**Kick-off: driverless counterbalanced pallet stacker**

A rental firm hires out handling equipment to warehouses and small factories, a few weeks at a time. It wants a driverless counterbalanced pallet stacker for customers who are short of drivers. We plan for 150 a year.

**Work.** It lifts 1,000 kg at a load centre of 600 mm through 2,900 mm, in 30 s or less. It travels at 1.5 m/s and, laden, stops within 2 m. One charge lasts an 8-hour shift. The firm's chargers give 48 V and 100 A, and must fill it in 4 hours.

**Pallets.** Plastic ones, 1,300 wide, 1,100 deep and 160 mm high, with openings from 160 to 445 mm either side of the middle and 95 mm high; also EUR pallets to EN 13698-1, entered from the short side. The firm's stock of ISO 2328 class III hook-on forks must fit.

**Size.** At most 2,600 mm from fork face to tail, 1,450 mm wide and 2,600 mm high with the mast down, for its customers' aisles and doors. Unladen it may weigh 3,200 kg, the limit of the firm's lorry lifts.

**Site.** Level indoor concrete with hollows of up to 5 mm, dry, 5 to 40 °C. People walk in the same aisles, so ISO 3691-4 applies.

**Hire life.** Other trucks will bump it, and people who have never seen it will handle it. It is tied down on a lorry every few weeks. A dead truck must be towable. A fitter with a hoist must be able to change the battery on site without disturbing the mast or the controls.

We are a normal industrial-truck maker. We have our own machining, fabrication, coating and assembly, and regular suppliers for castings, forgings, mouldings, rubber, sheet work, gears, hydraulics and electronics.

## Design

**What the load asks of the tail**

The load axle is the tipping line, so it goes as far forward as the mast allows: 545 mm on the length scale, with the mast's back at 395. The load centre is then 1,120 mm ahead of it, and 1,000 kg tips with 1,120 kg m. Eleven steel plates, 30 mm thick, go round the drive bay: nine of about 101 kg and two of 72 kg. Their 1,053 kg act 1.22 m behind the axle, or about 1,285 kg m. With the rest of the truck I estimate about 1,650 kg m, a ratio of 1.5. The wide deck and rails bring some 45 more, which I keep as a margin.

A single cast weight would need a pattern and heavy handling for 150 a year. Plasma-cut plates go in one by one and are held by four M20 bolts.

**One driven wheel that carries the tail**

Two driven front wheels would grip best under load. But only 720 mm lies between the main frames, and two 216 mm motors end to end with two 120 mm tyres take 672. That leaves 48 for two gearboxes and two brakes. So one steered drive wheel, 250 x 100, sits at the rear.

Laden, it carries little: (1,650 - 1,120) / 1.405 m is about 380 kg, less what the castors take, so about 2.8 kN. Rigid castors would lift it clear in a hollow. The castors are therefore sprung at about 400 N each and can rise 15 mm before they go solid and stop the truck from tipping.

- **Traction:** 2.5 kW at 3,000 rpm through 26:1 gives 115 rpm, or 1.5 m/s. The rated 195 N m pulls 1,560 N; rolling at 2 % of 3.9 t takes about 760 N.
- **Steering:** turning on the spot, empty, scrubs about 0.6 x 10.6 kN x 25 mm = 160 N m. I ask 200 N m at 45 degrees a second, which takes 157 W; a 400 W servo drives it through a 50:1 reducer and the 18:108 gears. A four-point slewing bearing, 200 x 320, carries the unit.

**Stopping with a light tail**

The drive wheel's grip alone gives 0.6 x 2.8 kN = 1.7 kN and a stop in about 2.6 m, which fails. Each load wheel therefore gets a spring-applied 180 N m brake. The pair gives 3.6 kN at a 100 mm radius, and a stop in 1.2 m without any help from the rear. At 17 kN a wheel, the 40 mm load axle sees about 80 MPa.

Those brakes need the load wheels on the floor. Four rigid front wheels on one line would leave them hanging over a hollow, with only the drive wheel's 2.6 m stop. So the front corner wheels run 15 mm clear and only catch the truck if it leans. A 5 mm hollow under one load wheel lowers the corner wheel beside it by 5 x 928 / 585 = 8 mm; I allow 2 for the tyres' give, which leaves 5 for wear.

Sideways the truck then stands on load wheels 585 mm apart. With the load raised, I put its centre of mass 1.7 m up and 260 mm inside the line from a load wheel to the drive wheel, so it would tip at about 15 %. A hollow leans it by 1 %, and a corner wheel lands at about 5 %.

**A mast that passes the door**

A single-stage mast for 2,900 mm of lift needs rails over 3.4 m long, and the door allows 2.6. Two stages do it: two plungers push the inner mast 1,450 mm, and two leaf chains double that at the carriage.

The lift force is (2 x 1,300 + 220) kg x 9.81 = 27.7 kN, with the carriage taken at 300 kg and the inner mast at 220. Two 40 mm plungers need 11 MPa; the pump works at 14 and is relieved at 16. A plunger 1,769 mm long buckles at about 83 kN and sees 20 at relief. Each chain pulls 6.4 kN against a strength of 58. The pump's 9 L/min raises the forks at 120 mm/s.

The load bends the inner rails with about 10 kN m. Shared by two 110 x 60 x 15 channels, that is about 60 MPa. Guide rollers take these forces, and polyamide pads take the side thrust.

The fork bars follow ISO 2328 class III, 508 mm over both. Latch notches give fork centres from 400 to 800 mm.

**Holding the mast back**

The mast turns on two 40 mm pins and tilts 2 degrees forward and 4 back. The payload's 10 kN m, on a lever of 514 mm, puts 9.8 kN in each of two tilt cylinders; carriage and mast add about a quarter. Their rod sides give 20.6 kN at 14 MPa. Load-holding valves lock them, and every lift and tilt port has a hose-burst valve. The pivots run in PTFE-lined bushes, because nobody greases a hired truck.

**Steel outside, plastic inside**

The chassis is laser-cut steel, mostly S355, welded: a 10 mm deck on 20 mm main frames. At this volume it needs jigs but no tooling. The mast pins' holes are reamed in line after welding, since welding moves them. Rolled 10 mm side rails take the bumps. Only 18 mm outside the body, they would leave the front wheels 16 mm proud, and the castors up to 70 as they swing. So they stand 103 mm out and go round the tail's corners, with 5 mm of room for the swung castors: 2 x (700 + 5 + 10) = 1,430 mm of the 1,450 allowed. A hole in each lets the front wheel come off. They also have holes and a slot for lashing.

A foot still fits under the rails. A 4 mm steel toe guard therefore goes round each corner wheel, 12 mm off the floor at the castors, with which it turns, and 27 at the front. Its top stays at 62 mm or less, below the scanners' beam.

The body and hood are vacuum-formed ABS, 5 mm thick, over one raised tool each. That asks for 3 degrees of draft and generous radii. Only the small scanner cover, three to a truck, is injection moulded.

**Seeing people and feeding the drives**

Three safety scanners hang under the deck and look out 77 mm above the floor, low enough to find someone lying there. The beam passes under the rails at 90 and under a pallet carried with the fork tops at 230. A two-channel safety controller watches speed, steering angle and fork height. A stop opens two contactors in series, closes the brakes and shuts the valves.

The battery is 48 V, 300 Ah. It feeds the drives through a 160 A fuse. A fan blows through the control cabinet and another draws air out of the hood.

The drive unit's leads pass through a guide on the steering axis, so steering only twists them. Hoses and looms to the mast cross near its pivot with slack. The carriage's cable runs over a groove beside one chain. The hood's wiring parts at one plug.

**Building and reaching it**

The wheels and castors go on the welded chassis first. The drive unit, built on its own plate, drops into its bay; then come the counterweight, power pack, subframe, lower body, cabinet and battery. The finished mast is then pinned on, followed by forks, backrest and hood.

The cabinet stands upright behind the battery. With the hood off, two plugs pulled, two clamp bars unscrewed and the guide frame screwed on in their place, the battery lifts straight out.

**Against the brief**

- **1,000 kg at 600 mm:** the inner rails' 60 MPa is about a sixth of S355's yield, and the load axles' 80 a smaller part of 42CrMo4's. The welded roller stubs and the welds' fatigue still have to be worked out; the stability ratio of 1.5 is an estimate, to be tested.
- **Lift of 2,900 mm:** met, 60 to 2,960. **Within 30 s:** 24 s at the pump's rated flow; to be tested laden.
- **1.5 m/s:** met at the motor's rated speed.
- **Stop in 2 m:** 1.2 m of braking by calculation, also with both load wheels in a hollow, since the front corner wheels stay clear of the floor; to be tested with reaction time.
- **8-hour shift:** to be tested; 14.4 kWh allows 1.8 kW on average.
- **4-hour charge:** 3 h at 100 A, plus the taper; to be tested.
- **Pallets:** met. At 700 centres the blades span 290 to 410 mm, inside the plastic pallet's 160 to 445; at 400 centres, 140 to 260, inside a EUR pallet's 72 to 300. They are 40 mm thick, for openings at least 95 high.
- **Class III forks:** met, with the class's 508 mm over the bars.
- **Length, width, height:** met at 2,280 mm with the mast upright, 1,430 over the side rails, and 2,313 with the lowered mast tilted back, against 2,600, 1,450 and 2,600.
- **3,200 kg:** not shown yet. Adding up the assemblies gives about 2,890 kg, but that is an estimate and leaves under a tenth. The mass has to be worked out piece by piece before release, and the truck weighed.
- **5 mm hollows:** met for castor travel, as a hollow under the drive wheel takes 5 x 1,590 / 1,405 = 6 mm of the 15 and one under a load wheel 5 more, and, with 15 mm under the front corner wheels where 8 are needed, for the load wheels; grip to be tested.
- **ISO 3691-4, 5 to 40 °C, knocks, lashing, handling by newcomers:** to be tested.
- **Towing:** all three brakes have release screws, but the model has no towing eye yet, and how to straighten the drive wheel without power has to be worked out; then to be tested.
- **Battery change:** met for the mast and the control cabinet, but missed for the controls, as the hood comes off first with its buttons. It must be cut in two after forming so that their part stays on, with a plug and fixings for each part. Where to cut has to be worked out, as the control box reaches 50 mm forward of the battery's rear edge and must move back first. The way up between the opening's front edge and the cabinet is 610 x 515 mm and the battery 570 x 500, and guiding it by hand could crush fingers. So the fitter's kit holds a loose guide frame, which screws on in the clamp bars' place: 3 mm thick in front, 18 at the sides and 8 behind, it leaves 2 mm all round, like the well in the deck. It reaches 150 mm down, clear of the hoses. Fixed guides won't go in front, where 5 mm is free and the hood leans in above.

Some weak spots remain. The light drive wheel means that the truck starts on about 8 % empty but only about 2 % laden, so it must stay off ramps. On load wheels 585 mm apart it may sway with a raised load; the 15 % at which it would tip is an estimate, and both have to be tested before release. Another truck's fork can still reach a front wheel through the hole in the rail, which needs a removable cover. Bare toes may fit under the front toe guards; to be tested, and if they do, those guards must hang lower. Beside the body the deck leaves a ledge of 103 mm that someone could ride on. A "No riding" marking isn't in the model yet, and the risk assessment must settle whether the ledge needs a sloping cover as well. The rolled rails' cut edges must be dressed by hand before coating.

The model below still lacks the split hood, and the fitter's guide frame is still to be drawn. So are the towing eye, the marking and the covers for the rails' wheel holes. I won't release it until all are done.

design.py (build123d, millimetres) builds the pieces and their assembly, and ends with product, the parts list, where each made piece names the folder of its shop programs. Its other words: bodies: what moves as one, the first standing still; joins: how the copies of a body hold; joints: a tree, each at 0 in the pose drawn; stops: copies that meet at the end of a range; loops: pins that close a linkage; couples: gears, screws, belts and cables; rolls: how it runs on the floor; springs: their two ends; cables: drawn only; order: each copy with the way it comes from, and how far; show: about six seconds of the product at work; along: threaded on before the wire is fixed; carries: the load of its use; yearly: how many are made in a year; spec: the ratings, loads, sizes and flows of such a product; drives: what moves each axis; tools: tool points with their payload; unit: two parts of one bought reducer or screw. Part 1 of 5:

FILE: design.py
"""Driverless counterbalanced pallet stacker: 1,000 kg at 600 mm, 2,900 mm of lift.

x runs across the truck (+x is its left), y toward the tail, z up. The forks point to -y.
"""
import functools
import math

from build123d import *


SIDES = (-1, 1)  # right, left

# ---- Chassis
CHASSIS_X, CHASSIS_FRONT, CHASSIS_REAR, CHASSIS_R = 715, 135, 2190, 130
BUMPER_REAR, BUMPER_R = 2245, 55  # the side rails go round the tail's corners, outside the castors' swing
BELLY, DECK_Z, DECK_T = 90, 205, 10
DECK_TOP = DECK_Z + DECK_T
PLATE, THIN, THICK = 20, 10, 25  # plate thicknesses
FRAME_X, OUTRIGGER_X, CHEEK_X, BAY_X = 360, 415, 155, 215  # inner faces of the lengthwise plates
DECK_FRONT, LUG_GAP_Y, TONGUE_X, TONGUE_Y = 448, 510, 80, 2305
CROSS_Y, RIB_Y = (660, 1680), (660, 1300, 1930)
TOWER_END, BAY_FRONT, BAY_REAR, BAY_TOP = 1100, 1700, 2125, 365
RECESS_X, RECESS_Z = 445, 166  # room for the castors to swing
LASHING_Y, LASHING_Z = (745, 1870, 1938), 145

# ---- Wheels
AXLE_Y, WHEEL_D, WHEEL_W, HUB_D, WHEEL_SEAT_X = 545, 150, 70, 90, 565
PRESS, SLIP = 0.02, 0.01  # a bearing's seat (N7) and its journal (h6) are so much smaller than it
WHEEL_Z, HUB_Z, WHEEL_BEARINGS = WHEEL_D / 2, 7, (12, 51)
JOURNAL_D, WHEEL_BEARING_D, WHEEL_BEARING_W, STUB_ROOT = 35, 72, 17, 40  # bearings 6207
JOURNAL_END = WHEEL_BEARINGS[1] + WHEEL_BEARING_W
WHEEL_LIFT = 15  # the front corner wheels run so far clear of the floor, so that the load wheels keep their grip in a hollow
TOE_W, TOE_REACH, TOE_T, TOE_TOP, TOE_H = 154, 101, 4, 28, 35  # the toe guards; their tops lie 28 below the axle
CASTOR_Y, TRAIL, CASTOR_TOP, CASTOR_PCD = 2095, 40, 180, 86
CASTOR_BUMP = 15  # the castors are sprung and rise so far, so that the drive wheel keeps the tail's weight on an uneven floor
KINGPIN_D, KINGPIN_L, KINGPIN_BUSH_D, KINGPIN_BUSH_L, HOUSING_D, DROOP_SCREW_L = 50, 85, 55, 60, 70, 110
SPRING_WIRE, SPRING_D, SPRING_COILS, SPRING_FREE, SPRING_L, SPRING_WASHER = 4.5, 32, 11, 122, 100, 1.5  # 18 N/mm, 400 N as fitted
LOAD_D, LOAD_W, LOAD_HUB_D = 200, 120, 150
WHEEL_BRAKE_D, WHEEL_BRAKE_L, WHEEL_BRAKE_PCD = 140, 50, 116  # a brake beside each load wheel
ROTOR_FLANGE, ROTOR_PILOT_D, ROTOR_PILOT_L, PILOT_PLAY = 6, 92, 3, 0.06  # a pilot on the hub centres the brake's rotor
LOAD_X = (CHEEK_X + PLATE + WHEEL_BRAKE_L + FRAME_X) / 2
BRAKE_LEAD = (CHEEK_X + PLATE + WHEEL_BRAKE_L / 2, AXLE_Y)
PIN_D, PIN_PLAY, KEEPER_OFF, KEEPER_PITCH, KEEPER_T, PIN_OUT = 40, 0.04, 27, 50, 8, 15

# ---- Steered drive unit
STEER_Y, DRIVE_D, DRIVE_W, DRIVE_HUB_D = 1950, 250, 100, 200
MODULE, RING_TEETH, PINION_TEETH, BACKLASH = 3, 108, 18, 0.15
MESH = MODULE * (RING_TEETH + PINION_TEETH) / 2
RING_Z, RING_T, RING_BORE, PINION_T = 300, 25, 200, 26
PINION_BORE, KEY_W, KEY_TO, ENCODER_BORE, ENCODER_FLAT, ENCODER_HUB = 20, 6, 12.8, 10, 4, 16  # DIN 6885 keyway
SLEW_Z, DRIVE_TOP, MOTOR_Z = RING_Z + RING_T, BAY_TOP + PLATE, RING_Z + 4
INNER_PCD, OUTER_PCD, MOTOR_PCD, BRAKE_PCD, WHEEL_PCD = 230, 292, 175, 110, 80
LAY_X, MOTOR_L, BRAKE_L, SERVO_HOLE, ENCODER_ANGLE, ENCODER_EAR = 85, 216, 45, 36, -45, 36
DRIVE_BOLT_Y, SERVO_PILOT, ENCODER_PILOT, ENCODER_HUB_D = (1740, 1910, 2080), 55, 36, 32
RING_RIM, SLEW_RACE, DOWEL_D, DOWEL_L = 3, 260, 10, 30  # the ring gear's rim centres it on the slewing bearing, and two dowels place that on the drive plate
DOWEL_SEAT, DOWEL_SLOT = 10.03, 3  # the dowels are tight in the bearing; the plate has a hole for one and, so much longer, a slot for the other
GUIDE_POSTS, GUIDE_H, TERMINAL_R = [(s * 24, 48) for s in SIDES], 70, 95  # the leads leave the drive unit through a guide on the steering axis
GEARBOX_R, GUARD_T, GUARD_DROP, GUARD_POSTS = 130, 2, 70, [(110, 1715), (150, 2098)]

# ---- Counterweight, battery, power pack
WEIGHT_X, WEIGHT_FRONT, WEIGHT_REAR, WEIGHT_T, WEIGHTS = 545, 1515, 2105, 30, 9
TRIM_X, TRIMS = 435, 2
WEIGHT_BOLTS = [(s * 405, y) for s in SIDES for y in (1590, 2030)]
BATTERY_W, BATTERY_L, BATTERY_H, BATTERY_Y, TRAY_Z, TRAY_T = 570, 500, 465, 1040, 95, 5
BATTERY_TOP, BATTERY_STEP, PLUG_H, PLUG_NOSE = TRAY_Z + TRAY_T + BATTERY_H, (90, 35), 36, 25  # its two plugs lie in a step of its rear edge
CLAMP_Y, CLAMP_T, CLAMP_PAD_X, PAD_SQUEEZE = (830, 1140), 8, 250, 0.5
PACK_Y, MOUNT_H = 1385, 20
PACK_FEET = [(s * 340, k * 55) for s in SIDES for k in SIDES]

# ---- Mast
MAST_X, MAST_Y, MAST_FOOT, MAST_TOP = 410, 195, 100, 2300
UPRIGHT_D, UPRIGHT_W, UPRIGHT_T = 200, 100, 12
MAST_REAR, WEB_X, UPRIGHT_TOP = MAST_Y + UPRIGHT_D, MAST_X - UPRIGHT_T, MAST_TOP - PLATE
RAIL_X, RAIL_D, RAIL_W, RAIL_T, RAIL_FOOT = 300, 110, 60, 15, 200
RAIL_Y, RAIL_REAR, RAIL_WEB = MAST_Y + RAIL_D / 2, MAST_Y + RAIL_D, RAIL_X - RAIL_T
PIVOT, PIVOT_X, PIVOT_BORE = (450, 150), MAST_X - THICK, 44  # y, z of the tilt axis
PIVOT_FLANGE, PIVOT_SHIM, STRUT_BORE = 2, 2.5, 28  # the shims are picked to suit the two weldments' widths
TIE_X, TIE_Y, TIE_Z, TIE_H, TIE_T = 320, 425, 300, 260, 15
TOP_TIE_Y, TOP_TIE_Z, TOP_TIE_H = 455, 2168, 115
HEAD_TIE_Z, HEAD_TIE_Y, HEAD_TIE_D = 2240, 485, 60  # the outer mast's own tie lies behind the top tie
BLOCK_T, BLOCK_D, BLOCK_Y, HEAD_BLOCK_H, FOOT_BLOCK_H = 50, 170, 210, 200, 150
MAST_ROLLER_D, CARRIAGE_ROLLER_D, ROLLER_W, STUB_D, COLLAR = 100, 79.7, 27, 35, 12
TOP_ROLLER, NOTCH_W, NOTCH_H = (230, 2215), 30, 122
FOOT_ROLLER = (MAST_REAR - UPRIGHT_T - MAST_ROLLER_D / 2, RAIL_FOOT + 65)
STRIP_Y, STRIP_W = TOP_ROLLER[0] + MAST_ROLLER_D / 2, 35
PAD_D, PAD_L, PAD_SEAT, PAD_PLAY, PAD_SHIM, PAD_FLOAT = 60, 46.6, 27.8, 0.3, 1, 0.2
PAD_CHAMFER = 7  # clears the guide strip's 5 mm fillet welds and the channels' roots
HEAD_PADS = [(STRIP_Y - PAD_D / 2 - PAD_PLAY, 2120), (STRIP_Y + PLATE + PAD_D / 2 + PAD_PLAY, 2120)]
FOOT_PAD = (MAST_Y + UPRIGHT_T + PAD_D / 2 + PAD_PLAY, FOOT_ROLLER[1])
HEAD_SCREWS = [(300, 2245), (350, 2195)]
ANCHOR_Z, ANCHOR_H, ANCHOR_Y, ANCHOR_X = 1880, 150, 475, 235
NAV_Y, NAV_Z, NAV_W, NAV_H, NAV_D, NAV_T = 340, 2157, 150, 276, 42, 2
NAV_HOLES = [(s * 55, k * 115) for s in SIDES for k in SIDES]
NAV_FEET, NAV_LEAD, NAV_EXIT = [(0, -105), (0, 108)], (310, 2050), (335, 1780)  # the lead: y, z; its exit: x, z
LIMIT, LIMIT_D = (330, 1705), 18  # x, z of the sensor that the foot block covers 10 before the stroke ends
BUSH_HOLE, CLIP_OUT, CLIP_OFF = 14, 9, 14  # a clamped cable lies so far out from the plate, and so far off the screw

# ---- Lift
STROKE, LOWERED = 1450, 85  # the inner mast stands 85 above its lowest, at which the blades are 20 off the floor
LIFT_X, LIFT_Y, SHEAVE_Z, CHAIN_R, SHELF_Z = 260, 390, 2122, 60, 2000
BORE, BARREL_D, HEAD_D, PLUNGER_D, ROD_D = 50, 60, 70, 40, 25
LIFT_FLOOR, BARREL_Z, RING_L, PORT_Z, STAY_Z, SPIGOT_D = 130, 142, 16, 115, 1500, 30
SUMP_D, SUMP_Z = 36, LIFT_FLOOR - 1.5  # lets the oil under the lowered plunger
GLAND_THREAD, GLAND_L, GLAND_NOSE, GLAND_FLANGE = 56, 46, 22, 10  # M56 x 2
SEAL_D = {PLUNGER_D: 48, ROD_D: 30}
GLAND_GROOVE_D, BACK_UP_Z, BACK_UP_T = 45.2, 14.15, 1.4  # a back-up ring lies behind each gland's O-ring, in the same groove
NOSE_RELIEF = {PLUNGER_D: 1.5, ROD_D: 4}  # the way to the port round a gland's nose, whose end face stops the stroke
WORKING, RELIEF = 14, 16  # MPa; the rated load lifts at 13 with friction and line losses
BURST_VALVE_L, FITTING_L, LEAD_IN, LEAD_IN_DEPTH = 40, 22, 4.5, 1.4
GLAND_Z = LIFT_FLOOR + RING_L + STROKE
PLUNGER_Z = LIFT_FLOOR + RING_L + LOWERED
PLUNGER_L = SHELF_Z - PLUNGER_Z
RP38, RP18 = (16.66, 1.337), (9.73, 0.907)  # ISO 7-1 ports, which seal in the thread: diameter, pitch

# ---- Tilt
TILT_BACK, TILT_FORWARD = 4, 2
LOWER_EYE, UPPER_EYE, EYE_R, STRUT_X = (725, 650), (440, 1050), 30, FRAME_X + PLATE / 2
STRUT_L = math.dist(LOWER_EYE, UPPER_EYE)
STRUT_WAY = (0, (LOWER_EYE[0] - UPPER_EYE[0]) / STRUT_L, (LOWER_EYE[1] - UPPER_EYE[1]) / STRUT_L)
TILT_D, JAW_GAP, JAW_DEPTH, TILT_FLOOR, TILT_STROKE, TILT_OUT = 65, 23, 46, 52, 54, 35
STRUT_PIN_D, STRUT_GRIP = 25 - PIN_PLAY, TILT_D + 0.3
PISTON_L, CLEVIS_L, CLEVIS_H, ROD_THREAD = 30, 80, 50, 26
ROD_SEAT_D, ROD_SEAT_L, ROD_LOCK_Z, ROD_LOCK_L = 16.25, 5, 65, 22  # the O-ring's seat in the piston, the set screw in the clevis
RING_LEAD_IN, RING_LEAD_ANGLE, ROD_LAND, ROD_RING_Z = 1.5, 18, 1, 2.5  # that seat's lead-in to ISO 3601-2, the rod's land, and how deep the ring lies
PISTON_GROOVE_D, PISTON_GROOVE_W, PISTON_GROOVE_Z = 39, 4.2, 17  # the piston seal's housing to ISO 7425-1
TILT_GLAND = TILT_FLOOR + PISTON_L + TILT_STROKE
TILT_PORTS = (TILT_FLOOR + 6, TILT_GLAND)

# ---- Carriage, forks, backrest, pallet
BAR_Y, BAR_X, BAR_Z, BAR_H, OVER_BARS = 65, 497, 276, 135, 508  # the height of ISO 2328 class III
BAR_T, LIP_T, LIP_H, LIP_ANGLE = 25, 21.5, 19, 20  # the bevelled lip of ISO 2328 class III
BAR_REAR, LIP_SLOPE, HOOK_REAR = BAR_Y + BAR_T, math.tan(math.radians(LIP_ANGLE)), 112
NOTCH_X, NOTCH_DEPTH, LATCH_IN, LATCH_PIN_D = range(200, 401, 50), 12, 8, 10  # fork centres of 400 suit a pallet to EN 13698-1
BAR_TOP = BAR_Z + OVER_BARS
SIDE_PLATE_X, SIDE_PLATE_TOP, CARRIAGE_LUG_Z = 212, 790, 420  # lug
CARRIAGE_ROLLER_Z, CARRIAGE_PAD_Z = (330, 745), (415, 640)
STOP_D, STOP_L, CARRIAGE_CLIP = 40, 67, (LIFT_Y - CHAIN_R, CARRIAGE_LUG_Z + 35)  # the stop's screw ends inside the rail's web, on whose back a pad slides
STOP_Z = SIDE_PLATE_TOP + STROKE - LOWERED + STOP_D / 2
FORK_X, FORK_W, FORK_T, FORK_L, FORK_Z = 350, 120, 40, 1200, 230
FORK_Y = BAR_Y - FORK_T
REST_X, REST_Y, REST_D, REST_T, REST_FOOT, REST_TOP, REST_R = 515, 36, 90, 18, 190, 1250, 180
CROSSBAR_Z, REST_BAR_D, REST_PITCH, REST_BARS = 826, 80, 162, 5
REST_BOLTS = [(s * 465, z) for s in SIDES for z in (BAR_Z + BAR_H / 2, BAR_TOP - BAR_H / 2)]
PALLET_W, PALLET_L, PALLET_H, PALLET_DECK, PALLET_Y = 1300, 1100, 160, 30, -538

# ---- Covers
WALL, DRAFT, SHOULDER, RIM_GAP, BODY_R, BLEND_R = 5, 3, 615, 0.5, 30, 20
DECK_GAP = 3.5  # the lower body hangs on the subframe, its rim clear of the deck by more than a forming scatters
LEAN = math.tan(math.radians(DRAFT))
FLANK_X, FLANK_INNER, NOSE_Y, NOSE_TOP, SILL = 612, 420, 278, 447, 350
POD_X, POD_Z, POD_TOP_X, POD_FRONT, POD_REAR, WAIST_X, WAIST_Y = 556, 535, 490, 664, 1835, 385, 684
TAIL_X, TAIL_TOP, TAIL_FRONT, TAIL_REAR, TAIL_Y, TAIL_RAKE = 456, 772, 1905, 2080, 2108, 8
HOOD_X, HOOD_Y, HOOD_RAKE, HOOD_TOP, PANEL_H, PANEL_TAPER = 405, 778, 10.5, 1260, 35, 55
OPENING = (305, BATTERY_Y - BATTERY_L / 2 - 5, 1825)  # half width, front, rear of the hole under the hood, through which the battery lifts out
VENT_Y, VENT_Z, VENT_L, VENT_W, VENT_PITCH, VENTS = 1998, 322, 140, 10, 25, 5
SAW_D, SAW_DEPTH = 125, 10  # the vents are slit from the side
HOOD_VENT, FAN, FAN_T, FAN_HOLES, FAN_HOLE, EXHAUST_HOLE, GRILLE_T = (1540, 830), 120, 38, 105, 112, 34, 4  # y, z of the exhaust in the hood's left side; fans
SAW_RUN = VENT_L - 2 * math.sqrt(SAW_DEPTH * (SAW_D - SAW_DEPTH))
EDGE_Z, EDGE_H, EDGE_Y = 280, 36, (314, 2126)
PANEL_HOLE, GROMMET_HOLE = 22.5, 50  # for 22 mm panel fittings (IEC 60947-5-1) and the grommets
HOOD_SCREW_Y, HOOD_SCREW_X, HOOD_SCREW_Z, BRACKET_T, BRACKET_PITCH = (1055, 1685), 160, 675, 4, 30
BOX_W, BOX_H, BOX_D, BOX_HOLES, LID_HOLES = 170, 174, 66, (100, 110), (150, 154)
BOX_SEAM, SMALL_STEM, PILOT_STEM = 22, 12, 6
HANDLE_PITCH = 140
SCANNERS = [(-500, 218, -30), (500, 218, 30), (0, 2245, 180)]  # x, y, turn; they hang under the deck and scan 77 above the floor, under the rails and the load
SCANNER_H, SCANNER_PITCH, SCANNER_PLUG_HOLE, SCANNER_LEAD_Z = 152, 56, 24, 296
COVER_W, COVER_H, COVER_T, COVER_PITCH, COVER_DRAFT, COVER_WASHER = 98, 150, 3, 122, 1, 1.6  # over each scanner's plug
SOCKET_W, SOCKET_H, SOCKET_HOLES, SOCKET_D = 78, 76, (60, 58), 49
BUFFERS = [(s * 580, 262) for s in SIDES]

# ---- Subframe and cabinet
TUBE, TUBE_WALL, SUB_X, SUB_FRONT, SUB_REAR, FOOT_T, FOOT_PITCH = 40, 3, 330, 712, 1725, 8, 84
RIVET_NUT_D, RIVET_NUT_L, CLINCH_D = 9, 16, 5.4
SUB_Z = SHOULDER - WALL - TUBE / 2
CROSS_TUBE_Y, CLAMP_TOP = SUB_FRONT + TUBE / 2, SHOULDER + CLAMP_T
POSTS = [(-200, CROSS_TUBE_Y, 90), (200, CROSS_TUBE_Y, 90), (-SUB_X, 1485, 0), (SUB_X, 1485, 0)]  # x, y, turn of the foot
CABINET, CABINET_L, CABINET_H, CABINET_T, PANEL_T = 540, 500, 190, 2, 8
CABINET_Y, CABINET_Z = 1492, 870  # the middle of its back: it stands upright behind the battery, its lid forward and its glands down
PANEL_TOP, CABINET_POST_X, CABINET_POST_L = CABINET_T + PANEL_T, 220, 505
CABINET_HOLES = [(s * CABINET_POST_X, k * 222) for s in SIDES for k in SIDES]
CABINET_FAN_Y, CABINET_VENT_Y, HOOD_SOCKET_Y, CABINET_SIDE_Z = 60, -110, 195, 85
ENTRY_X, ENTRY_Z = range(-210, 211, 70), 135
BOARD_W, BOARD_L, BOARD_T, BOARD_AT, BOARD_HOLES, SPACER_H = 140, 100, 1.6, (165, -150), (130, 90), 10
BOARD_PLUGS = {"supply": (-48, -38), "bus": (-12, -38), "sonars": (35, -38), "valves": (-40, 38), "lamps": (20, 38), "markers": (46, 38)}
EAR, EAR_T = 7, 4  # a bought unit's screws stand so far out, on a flange so thick
UNITS = {  # width, length, height, places on the mounting plate
    "Motor drive": (120, 110, 60, [(-160, 150), (160, 150)]),
    "Steering drive": (90, 90, 45, [(0, 150)]),
    "Main fuse": (60, 36, 40, [(-200, 10)]),
    "Branch fuses": (60, 36, 40, [(-200, -45)]),
    "Contactor": (56, 60, 75, [(-100, 10), (0, 10)]),
    "Converter": (120, 70, 45, [(150, 10)]),
    "Computer": (150, 110, 55, [(-150, -140)]),
    "Safety controller": (90, 90, 70, [(10, -140)]),
}

COARSE = {3: 0.5, 4: 0.7, 5: 0.8, 6: 1, 8: 1.25, 10: 1.5, 12: 1.75, 16: 2, 20: 2.5}
CLEAR = {3: 3.4, 4: 4.5, 5: 5.5, 6: 6.6, 8: 9, 10: 11, 12: 13.5, 16: 17.5, 20: 22}
UP = (Align.CENTER, Align.CENTER, Align.MIN)
DOWN = (Align.CENTER, Align.CENTER, Align.MAX)


# ======================================================================== sketches, features, places


def outline(points, inset=0):
    """A closed outline; a third number rounds that corner."""
    with BuildSketch() as sketch:
        Polygon(*[p[:2] for p in points], align=None)
        for x, y, radius in (p for p in points if len(p) > 2):
            fillet(sketch.vertices().sort_by_distance((x, y, 0))[0], radius)
        if inset:
            offset(amount=-inset, kind=Kind.INTERSECTION)
    face = sketch.face()
    return face if face.normal_at().Z > 0 else -face


def both(half):
    """An outline's +x half and its mirror image."""
    return [*half, *[(-p[0], *p[1:]) for p in reversed(half)]]


def span(x0, x1, y0, y1, radius=0):
    return outline([(x, y, radius)[: 3 if radius else 2] for x, y in ((x0, y0), (x1, y0), (x1, y1), (x0, y1))])


def profile(*points):
    """Half section (radius, z) of a turned piece."""
    return Plane.XZ * outline(points)


def ring(bore, outside, z0, z1, edge=0):
    """Half section of a ring or disc, its outer edges chamfered."""
    r, inner = outside / 2, bore / 2
    rim = [(r - edge, z0), (r, z0 + edge), (r, z1 - edge), (r - edge, z1)] if edge else [(r, z0), (r, z1)]
    return profile((inner, z0), *rim, (inner, z1))


def angle_section(foot, leg, turn, thickness, radius):
    """Sheet that lies along -x and is bent up by turn at the origin."""
    a = math.radians(turn)
    tip = (leg * math.cos(a), leg * math.sin(a))
    inside = [(tip[0] - thickness * math.sin(a), tip[1] + thickness * math.cos(a)), (-thickness * math.tan(a / 2), thickness, radius)]
    return outline([(-foot, 0), (0, 0, radius + thickness), tip, *inside, (-foot, thickness)])


def u_section(width, height, thickness, radius):
    """Sheet with both edges bent up."""
    x = width / 2
    outer, inner = [(x, 0, radius + thickness), (x, height)], [(x - thickness, height), (x - thickness, thickness, radius)]
    return outline(both(outer + inner))


def channel(depth, width, wall):
    """Rolled channel, its back on the x axis and its flanges toward +y."""
    return outline(both([(depth / 2, 0), (depth / 2, width), (depth / 2 - wall, width), (depth / 2 - wall, wall)]))


def gear_section(teeth):
    """Involute teeth of 20 degrees, the first on +x."""
    pitch_r, pressure = MODULE * teeth / 2, math.radians(20)
    base, tip, root = pitch_r * math.cos(pressure), pitch_r + MODULE, pitch_r - 1.25 * MODULE
    involute = lambda r: math.sqrt(max(r * r / base**2 - 1, 0)) - math.acos(min(base / r, 1))
    half = lambda r: (math.pi * MODULE / 2 - BACKLASH) / (2 * pitch_r) + involute(pitch_r) - involute(r)
    at = lambda r, a: (r * math.cos(a), r * math.sin(a))
    start, step, edges = max(base, root), 2 * math.pi / teeth, []
    radii = [start + (tip - start) * (k / 5) ** 1.5 for k in range(6)]
    for a in (k * step for k in range(teeth)):
        for way in SIDES:
            edges.append(Edge.make_spline([Vector(at(r, a + way * half(r))) for r in radii]))
            if root < start:
                edges.append(Edge.make_line(at(root, a + way * half(root)), at(start, a + way * half(start))))
        edges.append(Edge.make_three_point_arc(at(tip, a - half(tip)), at(tip, a), at(tip, a + half(tip))))
        edges.append(Edge.make_three_point_arc(at(root, a + half(root)), at(root, a + step / 2), at(root, a + step - half(root))))
    face = Face(Wire(edges))
    return face if face.normal_at().Z > 0 else -face


def holes(d, places, depth=None):
    """Through holes along z, or holes of that depth about each place."""
    with Locations(*places):
        Cylinder(d / 2, depth or 1000, mode=Mode.SUBTRACT)


def tapped(d, places, depth, pitch=None):
    """Blind tapped holes, down each place's z: the thread, three pitches of drilled hole, the drill's point."""
    pitch = pitch or COARSE[d]
    core = round((d - pitch) * 10) / 20
    with Locations(*places):
        Cylinder(d / 2, depth, align=DOWN, mode=Mode.SUBTRACT)
        Cylinder(core, depth + 3 * pitch, align=DOWN, mode=Mode.SUBTRACT)
        with Locations((0, 0, -depth - 3 * pitch)):
            Cone(0, core, core / math.tan(math.radians(59)), align=DOWN, mode=Mode.SUBTRACT)


def countersunk(d, places, depth):
    """Holes for ISO 10642 screws, down each place's z."""
    with Locations(*places):
        CounterSinkHole(CLEAR[d] / 2, 1.12 * d, depth, counter_sink_angle=90)


def block(x0, x1, y0, y1, z0, z1, mode=Mode.ADD):
    with Locations(((x0 + x1) / 2, (y0 + y1) / 2, (z0 + z1) / 2)):
        Box(abs(x1 - x0), abs(y1 - y0), abs(z1 - z0), mode=mode)


def circle_of(pcd, count, first=0, z=0):
    turns = [math.radians(first + k * 360 / count) for k in range(count)]
    return [(pcd / 2 * math.cos(a), pcd / 2 * math.sin(a), z) for a in turns]


def corners(width, length, z=0):
    return [(s * width / 2, k * length / 2, z) for s in SIDES for k in SIDES]


def aim(at, way, across=None):
    """The place at a point with its z along way."""
    return Plane(at, x_dir=across or ((0, 1, 0) if way[0] else (1, 0, 0)), z_dir=way).location


def lengthwise(side, x, thickness):
    """Place of a plate drawn in y and z, whose inner face is x from the middle."""
    return Plane.YZ.offset(x if side > 0 else -x - thickness).location


def crosswise(y, thickness):
    """Place of a plate drawn in x and z, whose front face is at y."""
    return Plane.XZ.offset(-y - thickness).location


def level(side, z, thickness):
    """Place of a level plate drawn for the left side; it is turned over for the right."""
    return Pos(0, 0, z) if side > 0 else Pos(0, 0, z + thickness) * Rot(0, 180, 0)


def on_wall(point, facing, lean=DRAFT):
    """The place on a cover's leaning wall, z outward and y upward."""
    return Plane(point, x_dir=(-facing[1], facing[0], 0), z_dir=(*facing, math.tan(math.radians(lean)))).location


def on_flank(side, y, z):
    return on_wall((side * (FLANK_X - (z - DECK_TOP) * LEAN), y, z), (side, 0))


def on_hood(side, y, z):
    return on_wall((side * (HOOD_X + PANEL_H / math.cos(math.radians(DRAFT)) - (z - SHOULDER) * LEAN), y, z), (side, 0))


def on_hood_front(x, z):
    return on_wall((x, HOOD_Y + (z - SHOULDER) * math.tan(math.radians(HOOD_RAKE)), z), (0, -1), HOOD_RAKE)


HOOD_CREST, HOOD_HAUNCH = (1250, HOOD_TOP), (1838, 1055)
HOOD_SLOPE = (HOOD_CREST[1] - HOOD_HAUNCH[1]) / (HOOD_HAUNCH[0] - HOOD_CREST[0])
BOX_AT = on_hood(-1, 1325, 963)
BOX_LID = BOX_AT * Pos(0, 0, BOX_D + WALL)
LID_FITTINGS = {"Stop button": (5, 0), "Reset button": (-52, -52), "Key switch": (45, -52), "Display": (-10, 56)}
MODE_BUTTONS, PILOT_LAMPS = [(-52, 4), (-52, -20)], [(-56, 56), (-56, 32), (42, 56)]
BOX_VENT = aim((BOX_W / 2, 0, 48), (1, 0, 0))
BOX_ENDS = [aim((-35, -BOX_H / 2, 38), (0, -1, 0)), aim((-30, BOX_H / 2, 38), (0, 1, 0))]
HOOD_SCREWS = [*[on_hood(s, y, HOOD_SCREW_Z) for s in SIDES for y in HOOD_SCREW_Y], *[on_hood_front(s * HOOD_SCREW_X, HOOD_SCREW_Z) for s in SIDES]]
HOOD_SONARS = [on_hood_front(s * 210, 1040) for s in SIDES]
LAMPS = [on_hood(s, 1185, 806) for s in SIDES]
HANDLES = [on_hood(s, 1355, 662) for s in SIDES]
RATING_PLATE = on_hood(-1, 1355, 763)
FAR_STOP = on_hood(1, 1325, 963)
ANTENNAS = [Pos(-250, 1026, HOOD_TOP), aim((-250, 1515, HOOD_TOP - (1515 - HOOD_CREST[0]) * HOOD_SLOPE), (0, HOOD_SLOPE, 1))]
BODY_SONARS = [on_wall((s * (POD_X + (POD_Z - 434) * LEAN), 755, 434), (s, 0)) for s in SIDES]
MARKERS = [on_flank(s, y, 316) for s in SIDES for y in (387, 2104)]
SOCKET = on_flank(-1, 1833, 338)
TAIL_PLUGS = [on_wall((s * (TAIL_X + (SHOULDER - 600) * LEAN), 1930, 600), (s, 0)) for s in SIDES]
GROMMETS = [on_wall((s * 315, WAIST_Y - (SHOULDER - 290) * LEAN, 290), (0, -1)) for s in SIDES]
SCANNER_HOLES = [
    *[on_wall((x, NOSE_Y + (SCANNER_LEAD_Z - DECK_TOP) * LEAN, SCANNER_LEAD_Z), (0, -1)) for x, _, _ in SCANNERS[:2]],
    on_wall((0, TAIL_Y + (SHOULDER - SCANNER_LEAD_Z) * math.tan(math.radians(TAIL_RAKE)), SCANNER_LEAD_Z), (0, 1), TAIL_RAKE),
]
SIDE_BRACKET_X = HOOD_X + (PANEL_H - WALL) / math.cos(math.radians(DRAFT))
FRONT_BRACKET_Y = HOOD_Y + WALL / math.cos(math.radians(HOOD_RAKE)) + CLAMP_T * math.tan(math.radians(HOOD_RAKE))
BRACKET_SCREWS = [(s * SUB_X, y + k * BRACKET_PITCH / 2) for s in SIDES for y in HOOD_SCREW_Y for k in SIDES]
FRONT_SCREWS = [(s * HOOD_SCREW_X + k * BRACKET_PITCH / 2, CLAMP_Y[0]) for s in SIDES for k in SIDES]
PLUG_SEATS = [Pos(x, (BATTERY_L - BATTERY_STEP[0]) / 2, BATTERY_H - BATTERY_STEP[1]) * Rot(0, 0, turn) for x, turn in ((70, 0), (-235, 90))]  # main, charge
FRAME_TOOLING = [(y, (BELLY + DECK_Z) / 2) for y in (750, 1400, 2050)]  # tooling holes in the main frames
TRAY_TOOLING = corners(BATTERY_W - 240, BATTERY_L - 120)  # and in the battery tray
CLAMP_SCREWS = [(s * SUB_X, y) for s in SIDES for y in CLAMP_Y]
RIVET_NUTS = sorted(BRACKET_SCREWS + CLAMP_SCREWS)
POST_SCREWS = [(Pos(x, y) * Rot(0, 0, turn) * Pos(k * FOOT_PITCH / 2, 0)).position for x, y, turn in POSTS for k in SIDES]
SCANNER_SCREWS = [(Pos(x, y) * Rot(0, 0, turn) * Pos(k * SCANNER_PITCH / 2, 0)).position for x, y, turn in SCANNERS for k in SIDES]
COVER_SCREWS = [(x + k * COVER_PITCH / 2, y) for x, y, _ in SCANNERS for k in SIDES]
HOOD_FAN = on_hood(1, *HOOD_VENT)
CASTOR_SCREWS = [(s * WHEEL_SEAT_X + x, CASTOR_Y + y) for s in SIDES for x, y, _ in circle_of(CASTOR_PCD, 4, 45)]
DRIVE_SCREWS = [(s * (BAY_X + THICK / 2), y) for s in SIDES for y in DRIVE_BOLT_Y]
DOWELS = [(s * OUTER_PCD / 2, STEER_Y) for s in SIDES]
ENCODER_AT = Pos(0, STEER_Y) * Rot(0, 0, ENCODER_ANGLE) * Pos(MESH, 0)
UNIT_SCREWS = [(x + k * (w / 2 + EAR), y) for w, _, _, places in UNITS.values() for x, y in places for k in SIDES]
CABINET_GLANDS = [aim((x, CABINET_L / 2, ENTRY_Z), (0, 1, 0)) for x in ENTRY_X]
CABINET_FAN, HOOD_SOCKET = (aim((CABINET / 2, y, CABINET_SIDE_Z), (1, 0, 0)) for y in (CABINET_FAN_Y, HOOD_SOCKET_Y))
LID_SCREWS = [aim((s * CABINET / 2, k * 180, CABINET_H - 14), (s, 0, 0)) for s in SIDES for k in SIDES]
TIE_UNITS = {"Junction box": (-130, 440, 110), "Inclinometer": (0, 520, 44), "Manifold": (130, 440, 110)}  # x, z, width
TIE_SCREWS = [(x + k * (w / 2 + EAR), z) for x, z, w in TIE_UNITS.values() for k in SIDES]
DRAW_WIRE, DRUM_D = (165, 332), 84
DRAW_WIRE_SCREWS = [(DRAW_WIRE[0] + k * 28, DRAW_WIRE[1] + 33) for k in SIDES]
CAMERA_PITCH = 150
CHAIN_PITCH, CHAIN_PIN_D, LEAVES, ANCHOR_PIN = 15.875, 5.96, (-9, 0, 9), aim((0, 0, 51), (1, 0, 0))  # leaf chain BL544
ANCHOR_SHANK, MAST_TAKE_UP, CARRIAGE_TAKE_UP = 92, 20, 40  # the anchors stand so far out of their lugs, to be drawn in as the chains wear
BLEED, ROD_LOCK = aim((HEAD_D / 2, 0, 1), (1, 0, 0)), aim((TILT_D / 2, 0, ROD_LOCK_Z), (1, 0, 0))
GUARD_SCREWS = [(s * x, y) for s in SIDES for x, y in GUARD_POSTS]


# ======================================================================== chassis


def make_deck():
    edge = [(FRAME_X - 5, DECK_FRONT, 5), (FRAME_X - 5, LUG_GAP_Y, 10), (OUTRIGGER_X, LUG_GAP_Y, 10), (OUTRIGGER_X, CHASSIS_FRONT), (CHASSIS_X, CHASSIS_FRONT, CHASSIS_R)]
    tail = [(CHASSIS_X, BUMPER_REAR, BUMPER_R), (TONGUE_X, BUMPER_REAR, 15), (TONGUE_X, TONGUE_Y, 40)]
    with BuildPart() as part:
        extrude(outline(both(edge + tail)), DECK_T)
        extrude(span(-BATTERY_W / 2 - 2, BATTERY_W / 2 + 2, BATTERY_Y - BATTERY_L / 2 - 2, BATTERY_Y + BATTERY_L / 2 + 2, 5), DECK_T, mode=Mode.SUBTRACT)
        block(-BAY_X - THICK - 0.2, BAY_X + THICK + 0.2, BAY_FRONT - 0.2, BAY_REAR + 0.2, 0, DECK_T, Mode.SUBTRACT)
        for s in SIDES:  # slots for the tilt towers
            block(s * (FRAME_X - 0.2), s * (FRAME_X + PLATE + 0.2), LOWER_EYE[0] - EYE_R - 0.2, TOWER_END + 0.2, 0, DECK_T, Mode.SUBTRACT)
        holes(HOUSING_D + 0.5, [(s * WHEEL_SEAT_X, CASTOR_Y) for s in SIDES])
        holes(CLEAR[20], WEIGHT_BOLTS)
        holes(CLEAR[6], SCANNER_SCREWS)
        holes(SCANNER_PLUG_HOLE, [p[:2] for p in SCANNERS])
        holes(BUSH_HOLE, [(s * BRAKE_LEAD[0], BRAKE_LEAD[1]) for s in SIDES])
        holes(6, COVER_SCREWS)
        holes(8, [*POST_SCREWS, *CASTOR_SCREWS, *BUFFERS, *[(x, PACK_Y + y) for x, y in PACK_FEET]])
    return part.part


def make_main_frame():
    """Carries the mast's pivot, a load axle and, on its tower, the tilt cylinder."""
    (pivot_y, pivot_z), (eye_y, eye_z) = PIVOT, LOWER_EYE
    nose = [(pivot_y + 30, DECK_Z), (pivot_y - 40, pivot_z + 35, 30), (pivot_y - 40, pivot_z - 40, 35), (pivot_y + 15, pivot_z - 40, 10)]
    keel = [(AXLE_Y - 40, 55, 30), (AXLE_Y + 45, 55, 30), (CROSS_Y[0], BELLY), (CHASSIS_REAR - THIN, BELLY), (CHASSIS_REAR - THIN, DECK_Z), (TOWER_END, DECK_Z)]
    tower = [(TOWER_END, DECK_TOP + 25), (eye_y + EYE_R, SHOULDER - 45, 30), (eye_y + EYE_R, eye_z + EYE_R, EYE_R - 1), (eye_y - EYE_R, eye_z + EYE_R, EYE_R - 1), (eye_y - EYE_R, DECK_Z)]
    with BuildPart() as part:
        extrude(outline(nose + keel + tower), PLATE)
        extrude(outline([(eye_y + 45, DECK_TOP + 45, 25), (TOWER_END - 110, DECK_TOP + 45, 25), (eye_y + 45, SHOULDER - 145, 25)]), PLATE, mode=Mode.SUBTRACT)
        holes(PIN_D, [PIVOT, (AXLE_Y, LOAD_D / 2)])
        holes(STRUT_BORE, [LOWER_EYE])
        holes(CLEAR[6], FRAME_TOOLING)
    return part.part


def make_outrigger_wall():
    with BuildPart() as part:
        extrude(span(CHASSIS_FRONT + THIN, CROSS_Y[0], BELLY, DECK_Z), PLATE)
        holes(PIN_D, [PIVOT])
        holes(8, [(PIVOT[0] - KEEPER_OFF, PIVOT[1] + k * KEEPER_PITCH / 2) for k in SIDES])
    return part.part


def make_wheel_cheek():
    """Carries the inner end of a load axle, and that wheel's brake."""
    with BuildPart() as part:
        extrude(outline([(DECK_FRONT + 15, DECK_Z), (AXLE_Y - 75, 45, 25), (AXLE_Y + 75, 45, 30), (CROSS_Y[0], BELLY), (CROSS_Y[0], DECK_Z)]), PLATE)
        holes(PIN_D, [(AXLE_Y, LOAD_D / 2)])
        holes(8, [(AXLE_Y + k * KEEPER_PITCH / 2, LOAD_D / 2 + KEEPER_OFF) for k in SIDES])
        holes(CLEAR[10], [(AXLE_Y + y, LOAD_D / 2 + z) for y, z, _ in circle_of(WHEEL_BRAKE_PCD, 3, 90)])
    return part.part


def make_wheel_bracket():
    with BuildPart() as part:
        extrude(outline([(AXLE_Y - 60, DECK_Z), (AXLE_Y - 40, WHEEL_Z - 40, 36), (AXLE_Y + 28, WHEEL_Z - 40, 36), (RIB_Y[0], BELLY + 30), (RIB_Y[0], DECK_Z)]), PLATE)
        holes(STUB_ROOT, [(AXLE_Y, WHEEL_Z + WHEEL_LIFT)])
    return part.part


def make_left_side_rail():
    """Drawn from its front corner: x runs forward, y up. The front wheel comes off through its large hole."""
    at = lambda y: CHASSIS_FRONT - y
    rear, front_leg, rear_leg = at(BUMPER_REAR), CHASSIS_X - OUTRIGGER_X, CHASSIS_X - RECESS_X
    outer = [(0, front_leg), (0, 0, CHASSIS_R), (rear, 0, BUMPER_R), (rear, rear_leg)]
    inner = [(rear + THIN, rear_leg), (rear + THIN, THIN, BUMPER_R - THIN), (-THIN, THIN, CHASSIS_R - THIN), (-THIN, front_leg)]
    with BuildPart() as part:
        extrude(Plane.XZ.offset(-DECK_Z) * outline(outer + inner), DECK_Z - BELLY)
        holes(WHEEL_D + 20, [(at(AXLE_Y), WHEEL_Z + WHEEL_LIFT)])
        holes(18, [(at(y), LASHING_Z) for y in LASHING_Y[::2]])
        with BuildSketch():
            with Locations((at(LASHING_Y[1]), LASHING_Z - 3)):
                SlotOverall(95, 18, rotation=22)
        extrude(amount=THIN, mode=Mode.SUBTRACT)
    return part.part


def make_right_side_rail():
    with BuildPart() as part:
        add(make_left_side_rail())
        mirror(about=Plane.XZ, mode=Mode.REPLACE)
    return part.part


def make_rear_plate():
    x = CHASSIS_X - THIN
    with BuildPart() as part:
        extrude(outline(both([(RECESS_X, BELLY), (RECESS_X, RECESS_Z, 30), (x, RECESS_Z), (x, DECK_Z)])), THIN)
    return part.part


def make_cross_member():
    with BuildPart() as part:
        extrude(span(-FRAME_X, FRAME_X, BELLY, DECK_Z), PLATE)
    return part.part


def make_rib():
    with BuildPart() as part:
        extrude(span(FRAME_X + PLATE, CHASSIS_X - THIN, BELLY, DECK_Z), THIN)
    return part.part


def make_bay_wall():
    rear = CHASSIS_REAR - THIN
    with BuildPart() as part:
        extrude(outline([(BAY_FRONT, BELLY), (rear, BELLY), (rear, DECK_Z), (BAY_REAR, DECK_Z), (BAY_REAR, BAY_TOP), (BAY_FRONT, BAY_TOP)]), THICK)
        tapped(12, [aim((y, BAY_TOP, THICK / 2), (0, 1, 0)) for y in DRIVE_BOLT_Y], 24)
    return part.part


def make_bay_end():
    """Closes the bay's rear between the deck and the gear guard."""
    with BuildPart() as part:
        extrude(span(-BAY_X, BAY_X, DECK_Z, BAY_TOP - GUARD_DROP - GUARD_T - 2), TRAY_T)
    return part.part


def make_steering_stop():
    """The gearbox's lobe meets one of its two horns at 95 degrees of steering."""
    x, y, horn = -87, 120, 12
    half = [(-BAY_X, y + 35), (x + horn, y + horn, horn - 1), (x + horn, y - horn + 6, 5), (-150, 70, 30)]
    with BuildPart() as part:
        extrude(outline([*half, *[(p[0], -p[1], *p[2:]) for p in reversed(half)]]), PLATE)
        holes(2 * 136, [(0, 0)])
    return part.part


def make_battery_tray():
    with BuildPart() as part:
        extrude(Plane.YZ * u_section(BATTERY_L + 30, DECK_Z - TRAY_Z, TRAY_T, 8), BATTERY_W / 2 + 5, both=True)
        holes(20, corners(BATTERY_W - 120, BATTERY_L - 120), 2 * TRAY_T)  # drains
        holes(CLEAR[6], TRAY_TOOLING, 2 * TRAY_T)
    return part.part


def make_battery_clamp():
    """Lies across the opening under the hood, and holds the battery in its well by two rubber pads. The front one carries two of the hood's brackets."""
    with BuildPart() as part:
        extrude(span(-SUB_X - TUBE / 2, SUB_X + TUBE / 2, -TUBE / 2, TUBE / 2), CLAMP_T)
        holes(CLEAR[6], [(s * SUB_X, 0) for s in SIDES])
        holes(8, [(s * CLAMP_PAD_X, 0) for s in SIDES])
        holes(6, [(x, 0) for x, _ in FRONT_SCREWS])
    return part.part


def counterweight(half_width, corner):
    """A plate that goes round the drive bay."""
    bay = BAY_X + THICK + 10
    edge = [(half_width, WEIGHT_FRONT, 20), (half_width, WEIGHT_REAR - corner, 20), (half_width - corner, WEIGHT_REAR, 20)] if corner else [(half_width, WEIGHT_FRONT, 20), (half_width, WEIGHT_REAR, 20)]
    with BuildPart() as part:
        extrude(outline(both([*edge, (bay, WEIGHT_REAR, 10), (bay, BAY_FRONT - 10, 10)])), WEIGHT_T)
        holes(CLEAR[20], WEIGHT_BOLTS)
    return part.part


def make_counterweight():
    return counterweight(WEIGHT_X, 70)


def make_trim_weight():
    return counterweight(TRIM_X, 0)


# ======================================================================== wheels


def make_wheel_stub():
    """Welded in its plate from behind. The groove takes a DIN 471 circlip."""
    r, root, end = (JOURNAL_D - SLIP) / 2, STUB_ROOT / 2 - 0.2, JOURNAL_END
    journal = [(r, end), (16.5, end), (16.5, end + 1.6), (r, end + 1.6), (r, end + 4), (r - 0.5, end + 4.5), (0, end + 4.5)]
    with BuildPart() as part:
        revolve(profile((0, -PLATE), (root - 4, -PLATE), (root, 4 - PLATE), (root, 0), (23, 0), (23, COLLAR), (r, COLLAR), *journal))
    return part.part


def make_bearing_spacer():
    """Between the inner rings of a wheel's two bearings."""
    with BuildPart() as part:
        revolve(ring(JOURNAL_D + 0.2, 43, 0, WHEEL_BEARINGS[1] - WHEEL_BEARINGS[0] - WHEEL_BEARING_W, 0.5))
    return part.part


def bearing_seats(z0, z1, seat, shoulder, first, second):
    """The bore of a hub, from z1 down to z0: a bearing seat at each end, the shoulder from first to second between them."""
    r, inner = (seat - PRESS) / 2, shoulder / 2
    return [(r + 0.5, z1), (r, z1 - 0.5), (r, second), (inner, second), (inner, first), (r, first), (r, z0 + 0.5), (r + 0.5, z0)]


def make_corner_hub():
    z0, z1, r = HUB_Z, HUB_Z + WHEEL_W, HUB_D / 2
    with BuildPart() as part:
        revolve(profile((r - 1, z0), (r, z0 + 1), (r, z1 - 1), (r - 1, z1), *bearing_seats(z0, z1, WHEEL_BEARING_D, 65, WHEEL_BEARINGS[0] + WHEEL_BEARING_W, WHEEL_BEARINGS[1])))
    return part.part


def make_hub_cap():
    r = WHEEL_BEARING_D / 2
    with BuildPart() as part:
        revolve(profile((0, -4), (r - 0.5, -4), (r + 0.03, -3.5), (r + 0.03, 0), (r + 2, 0), (r + 2, 1), (r + 1, 2), (11, 2), (9, 4), (0, 4)))
    return part.part


def make_toe_guard():
    """Goes round a corner wheel, low down, from the back of the plate that carries the wheel."""
    with BuildPart() as part:
        extrude(Plane.XZ.offset(TOE_TOP) * u_section(TOE_W, TOE_REACH, TOE_T, TOE_T), TOE_H)
    return part.part


def tyre(bore, outside, width, shoulder):
    with BuildPart() as part:
        revolve(ring(bore, outside, -width / 2, width / 2, shoulder))
    return part.part


def make_corner_tyre():
    return tyre(HUB_D, WHEEL_D, WHEEL_W, 7)


def make_load_tyre():
    return tyre(LOAD_HUB_D, LOAD_D, LOAD_W, 5)


def make_drive_tyre():
    return tyre(DRIVE_HUB_D, DRIVE_D, DRIVE_W, 5)


def rotor_screws(z):
    """Places of the four screws that hold a brake's rotor to its hub."""
    return [aim(p, (0, 0, -1)) for p in circle_of(WHEEL_BRAKE_PCD, 4, 45, z)]


def load_hub_blank():
    z, r, pilot, end = LOAD_W / 2, LOAD_HUB_D / 2, (ROTOR_PILOT_D - PILOT_PLAY) / 2, -LOAD_W / 2 - ROTOR_PILOT_L
    outside = [(pilot - 0.5, end), (pilot, end + 0.5), (pilot, -z), (r - 1, -z), (r, 1 - z), (r, z - 1), (r - 1, z)]
    with BuildPart() as part:
        revolve(profile(*outside, *bearing_seats(end, z, 80, 72, 18 - z, z - 18)))
    return part.part


def make_load_hub():
    with BuildPart() as part:
        add(load_hub_blank())
        tapped(8, rotor_screws(-LOAD_W / 2), 16)
    return part.part


def make_wheel_brake():
    """Magnet, springs and disc pack. Its back is screwed to the cheek, and the axle passes through it."""
    with BuildPart() as part:
        revolve(ring(PIN_D + 0.2, WHEEL_BRAKE_D, 0, WHEEL_BRAKE_L, 1))
        revolve(ring(63.8, 76.2, WHEEL_BRAKE_L - 26, WHEEL_BRAKE_L), mode=Mode.SUBTRACT)
        holes(10, circle_of(WHEEL_BRAKE_PCD, 3), 40)
    return part.part


def make_wheel_brake_rotor():
    """Its flange is screwed to the hub, and the brake's discs slide onto its splined sleeve."""
    face, pilot = FRAME_X - LOAD_X - LOAD_W / 2 + WHEEL_BRAKE_L, ROTOR_PILOT_D / 2
    recess = [(pilot + 0.5, face), (pilot, face - 0.5), (pilot, face - ROTOR_PILOT_L - 0.5), (32, face - ROTOR_PILOT_L - 0.5)]
    with BuildPart() as part:
        revolve(profile((32, WHEEL_BRAKE_L - 25), (37, WHEEL_BRAKE_L - 25), (38, WHEEL_BRAKE_L - 24), (38, face - ROTOR_FLANGE), (68, face - ROTOR_FLANGE), (68, face), *recess))
        countersunk(8, rotor_screws(face - ROTOR_FLANGE), ROTOR_FLANGE)
    return part.part


def make_axle_spacer():
    with BuildPart() as part:
        revolve(ring(PIN_D + 0.2, 50, 0, FRAME_X - LOAD_X - LOAD_W / 2 - 0.4, 0.5))
    return part.part


def kept_pin(length):
    """A pin whose slot takes a keeper plate."""
    with BuildPart() as part:
        revolve(ring(0, PIN_D - PIN_PLAY, 0, length, 1.5))
        block(KEEPER_OFF - 15, PIN_D, -PIN_D, PIN_D, PIN_OUT - KEEPER_T - 0.2, PIN_OUT, Mode.SUBTRACT)
    return part.part


def make_load_axle():
    return kept_pin(FRAME_X + PLATE - CHEEK_X + PIN_OUT)


def make_pivot_pin():
    return kept_pin(OUTRIGGER_X + PLATE - FRAME_X + PIN_OUT)


def make_keeper():
    with BuildPart() as part:
        extrude(span(-14.8, 15, -40, 40, 3), KEEPER_T)
        holes(CLEAR[8], [(0, k * KEEPER_PITCH / 2) for k in SIDES])
    return part.part

def castor_housing_blank():
    roof, top = SPRING_L + SPRING_WASHER - CASTOR_BUMP, DROOP_SCREW_L - CASTOR_BUMP
    r, seat, room, flange = HOUSING_D / 2, KINGPIN_BUSH_D / 2, KINGPIN_D / 2 + 1, DECK_Z - CASTOR_TOP - CASTOR_BUMP
    inside = [(6.25, top), (6.25, roof), (room, roof), (room, KINGPIN_BUSH_L), (seat, KINGPIN_BUSH_L), (seat, 1), (seat + 0.5, 0)]
    with BuildPart() as part:
        revolve(profile((53.5, 0), (54, 0.5), (54, flange), (r, flange), (r, top - 2), (r - 2, top), *inside))
    return part.part


def make_castor_housing():
    """The kingpin turns and slides in its bush. The spring turns on a washer under its roof, and the droop screw's head lands on top."""
    with BuildPart() as part:
        add(castor_housing_blank())
        countersunk(8, [aim(p, (0, 0, -1)) for p in circle_of(CASTOR_PCD, 4, 45)], 12)
    return part.part


def castor_crown_blank():
    r, room = (KINGPIN_D - PIN_PLAY) / 2, SPRING_D / 2 + 1
    with BuildPart() as part:
        revolve(profile((0, -PLATE), (46, -PLATE), (47, 1 - PLATE), (47, -1), (46, 0), (r, 0), (r, KINGPIN_L - 3), (r - 1, KINGPIN_L), (room, KINGPIN_L), (room, 0), (0, 0)))
    return part.part


def make_castor_crown():
    """With its hollow kingpin, in which the spring stands. At the end of its travel it meets the housing, and so keeps the truck from tipping."""
    with BuildPart() as part:
        add(castor_crown_blank())
        holes(10, [(0, 0)])
    return part.part


def make_castor_spring():
    with BuildPart() as part:
        revolve(ring(SPRING_D - 2 * SPRING_WIRE, SPRING_D, 0, SPRING_L))
    return part.part


def make_droop_screw():
    """ISO 7379. It draws the spring in at assembly, and holds the castor level with the drive wheel."""
    with BuildPart() as part:
        revolve(profile(*shank(10, 16), (5, 0), (6, 0), (6, DROOP_SCREW_L), (9, DROOP_SCREW_L), (9, DROOP_SCREW_L + 9), (0, DROOP_SCREW_L + 9)))
        hexagon(6, DROOP_SCREW_L + 4, DROOP_SCREW_L + 9, Mode.SUBTRACT)
    return part.part


def make_castor_leg():
    top = CASTOR_TOP - PLATE
    with BuildPart() as part:
        extrude(outline([(-24, top), (TRAIL - 42, WHEEL_Z - 40, 30), (TRAIL + 58, WHEEL_Z - 40, 38), (38, top)]), PLATE)
        holes(STUB_ROOT, [(TRAIL, WHEEL_Z)])
    return part.part


# ======================================================================== drive unit


def dowel_slot():
    with BuildSketch() as sketch:
        with Locations(DOWELS[1]):
            SlotCenterToCenter(DOWEL_SLOT, DOWEL_SEAT)
    return sketch.face()


def drive_plate_blank():
    x = BAY_X + THICK + 4
    with BuildPart() as part:
        extrude(span(-x, x, BAY_FRONT + 2, BAY_REAR - 10, 15), PLATE)
        holes(RING_BORE + 6, [(0, STEER_Y)])
        holes(CLEAR[10], [(x, STEER_Y + y) for x, y, _ in circle_of(OUTER_PCD, 8, 22.5)])
        holes(CLEAR[12], DRIVE_SCREWS)
        holes(SERVO_PILOT, [(0, STEER_Y - MESH)])
        holes(8, [(x, STEER_Y - MESH + y) for x, y, _ in corners(2 * SERVO_HOLE, 2 * SERVO_HOLE)])
        holes(ENCODER_PILOT, [ENCODER_AT.position])
        holes(5, [(ENCODER_AT * Pos(0, k * ENCODER_EAR)).position for k in SIDES])
        holes(6, GUARD_SCREWS)
    return part.part


def make_drive_plate():
    """The slot points at the other dowel, and so takes up the scatter of their distance."""
    with BuildPart() as part:
        add(drive_plate_blank())
        holes(DOWEL_SEAT, DOWELS[:1])
        extrude(dowel_slot(), PLATE, mode=Mode.SUBTRACT)
    return part.part


def make_cable_guide():
    """Stands on the brake, and holds the drive unit's leads on the steering axis: steering only twists them."""
    with BuildPart() as part:
        extrude(outline(both([(33, -33, 32), (33, GUIDE_POSTS[0][1] + 10, 8)])), WALL)
        holes(GROMMET_HOLE, [(0, 0)])
        holes(CLEAR[6], GUIDE_POSTS)
    return part.part


def make_gear_guard():
    """One of two halves that close the bay under the steering gears against fingers, and against what the tyre throws up."""
    with BuildPart() as part:
        extrude(span(1, BAY_X - 2, BAY_FRONT - 2, BAY_REAR - 10, 5), GUARD_T)
        holes(2 * (GEARBOX_R + 3), [(0, STEER_Y)])
        holes(16, [(0, STEER_Y - MESH)])  # round the pinion's screw
        holes(CLEAR[6], GUARD_POSTS)
    return part.part


def ring_gear_blank():
    with BuildPart() as part:
        revolve(ring(RING_BORE, MODULE * (RING_TEETH + 2), 0, RING_T + RING_RIM))
        revolve(ring(0, SLEW_RACE + 0.05, RING_T, RING_T + RING_RIM), mode=Mode.SUBTRACT)
    return part.part


def make_ring_gear():
    with BuildPart() as part:
        extrude(gear_section(RING_TEETH), RING_T + RING_RIM)
        revolve(ring(0, SLEW_RACE + 0.05, RING_T, RING_T + RING_RIM), mode=Mode.SUBTRACT)
        holes(RING_BORE, [(0, 0)])
        holes(CLEAR[10], circle_of(INNER_PCD, 8))
    return part.part


def pinion_blank(bore, hub=0):
    with BuildPart() as part:
        revolve(ring(bore, MODULE * (PINION_TEETH + 2), 0, PINION_T))
        if hub:
            revolve(ring(bore, ENCODER_HUB_D, PINION_T, PINION_T + hub))
    return part.part


def make_steering_pinion():
    with BuildPart() as part:
        extrude(gear_section(PINION_TEETH), PINION_T)
        holes(PINION_BORE, [(0, 0)])
        block(0, KEY_TO, -KEY_W / 2, KEY_W / 2, 0, PINION_T, Mode.SUBTRACT)
    return part.part


def make_encoder_pinion():
    with BuildPart() as part:
        extrude(gear_section(PINION_TEETH), PINION_T)
        revolve(ring(0, ENCODER_HUB_D, PINION_T, PINION_T + ENCODER_HUB))
        holes(ENCODER_BORE, [(0, 0)])
        holes(5, [aim((10, 0, PINION_T + ENCODER_HUB / 2), (1, 0, 0))], 14)
    return part.part


def make_drive_hub():
    z, r = DRIVE_W / 2, DRIVE_HUB_D / 2
    with BuildPart() as part:
        revolve(profile((r - 1, -z), (r, 1 - z), (r, z - 1), (r - 1, z), *bearing_seats(-z, z, DRIVE_HUB_D - 30 + PRESS, 50, 5, 20)))
        holes(CLEAR[12], circle_of(WHEEL_PCD, 5))
    return part.part


OUTPUT_AXIS = aim((0, 0, DRIVE_D / 2), (1, 0, 0))


def make_gearbox():
    """Helical-bevel wheel gear, 4:1 and 6.5:1; its origin is on the floor, on the steering axis."""
    z, head = DRIVE_D / 2, DRIVE_D + 5
    with BuildPart() as part:
        revolve(profile((0, head), (GEARBOX_R, head), (GEARBOX_R, RING_Z), (99.9, RING_Z), (99.9, MOTOR_Z), (0, MOTOR_Z)))
        with Locations((LAY_X, 0, head)):
            Cylinder(75, RING_Z - 10 - head, align=UP)
        extrude(Plane.YZ.offset(52) * outline(both([(78, z - 78, 70), (78, z + 60), (50, head + 2)])), 86)
        with Locations(OUTPUT_AXIS * Pos(0, 0, 40)):
            Cylinder(45, 14, align=UP)
        for d, x0, x1 in ((62, 40, 52), (80, 52, 72), (136, 72, 113), (80, 113, 133)):
            holes(d, [OUTPUT_AXIS * Pos(0, 0, (x0 + x1) / 2)], x1 - x0)
        holes(140, [(LAY_X, 0, 268)], 16)
        holes(20.1, [(LAY_X, 0, 235)], 100)
        holes(36, [(0, 0, 283)], 46)
        holes(10, circle_of(INNER_PCD, 8, 0, RING_Z), 40)
        holes(8, circle_of(MOTOR_PCD, 4, 45, MOTOR_Z), 36)
    return part.part


def make_output_shaft():
    """Wheel flange, shaft and crown wheel."""
    with BuildPart() as part:
        revolve(profile((0, 10), (24.5, 10), (24.97, 10.5), (24.97, 20), (55, 20), (55, 38), (20, 38), (20, 96), (65, 96), (65, 104), (55, 112.8), (20, 112.8), (20, 132), (0, 132)))
        holes(12, circle_of(WHEEL_PCD, 5, 0, 29), 20)
    return part.part


def make_lay_shaft():
    """Helical wheel above, bevel pinion below."""
    with BuildPart() as part:
        revolve(profile((0, 168), (7.5, 168), (10, 188), (10, 261), (68, 261), (68, 275), (10, 275), (10, 284), (0, 284)))
    return part.part


def make_input_pinion():
    with BuildPart() as part:
        revolve(ring(20, 33, 261, MOTOR_Z - 0.5))
        block(0, 12.8, -3, 3, 261, MOTOR_Z, Mode.SUBTRACT)
    return part.part
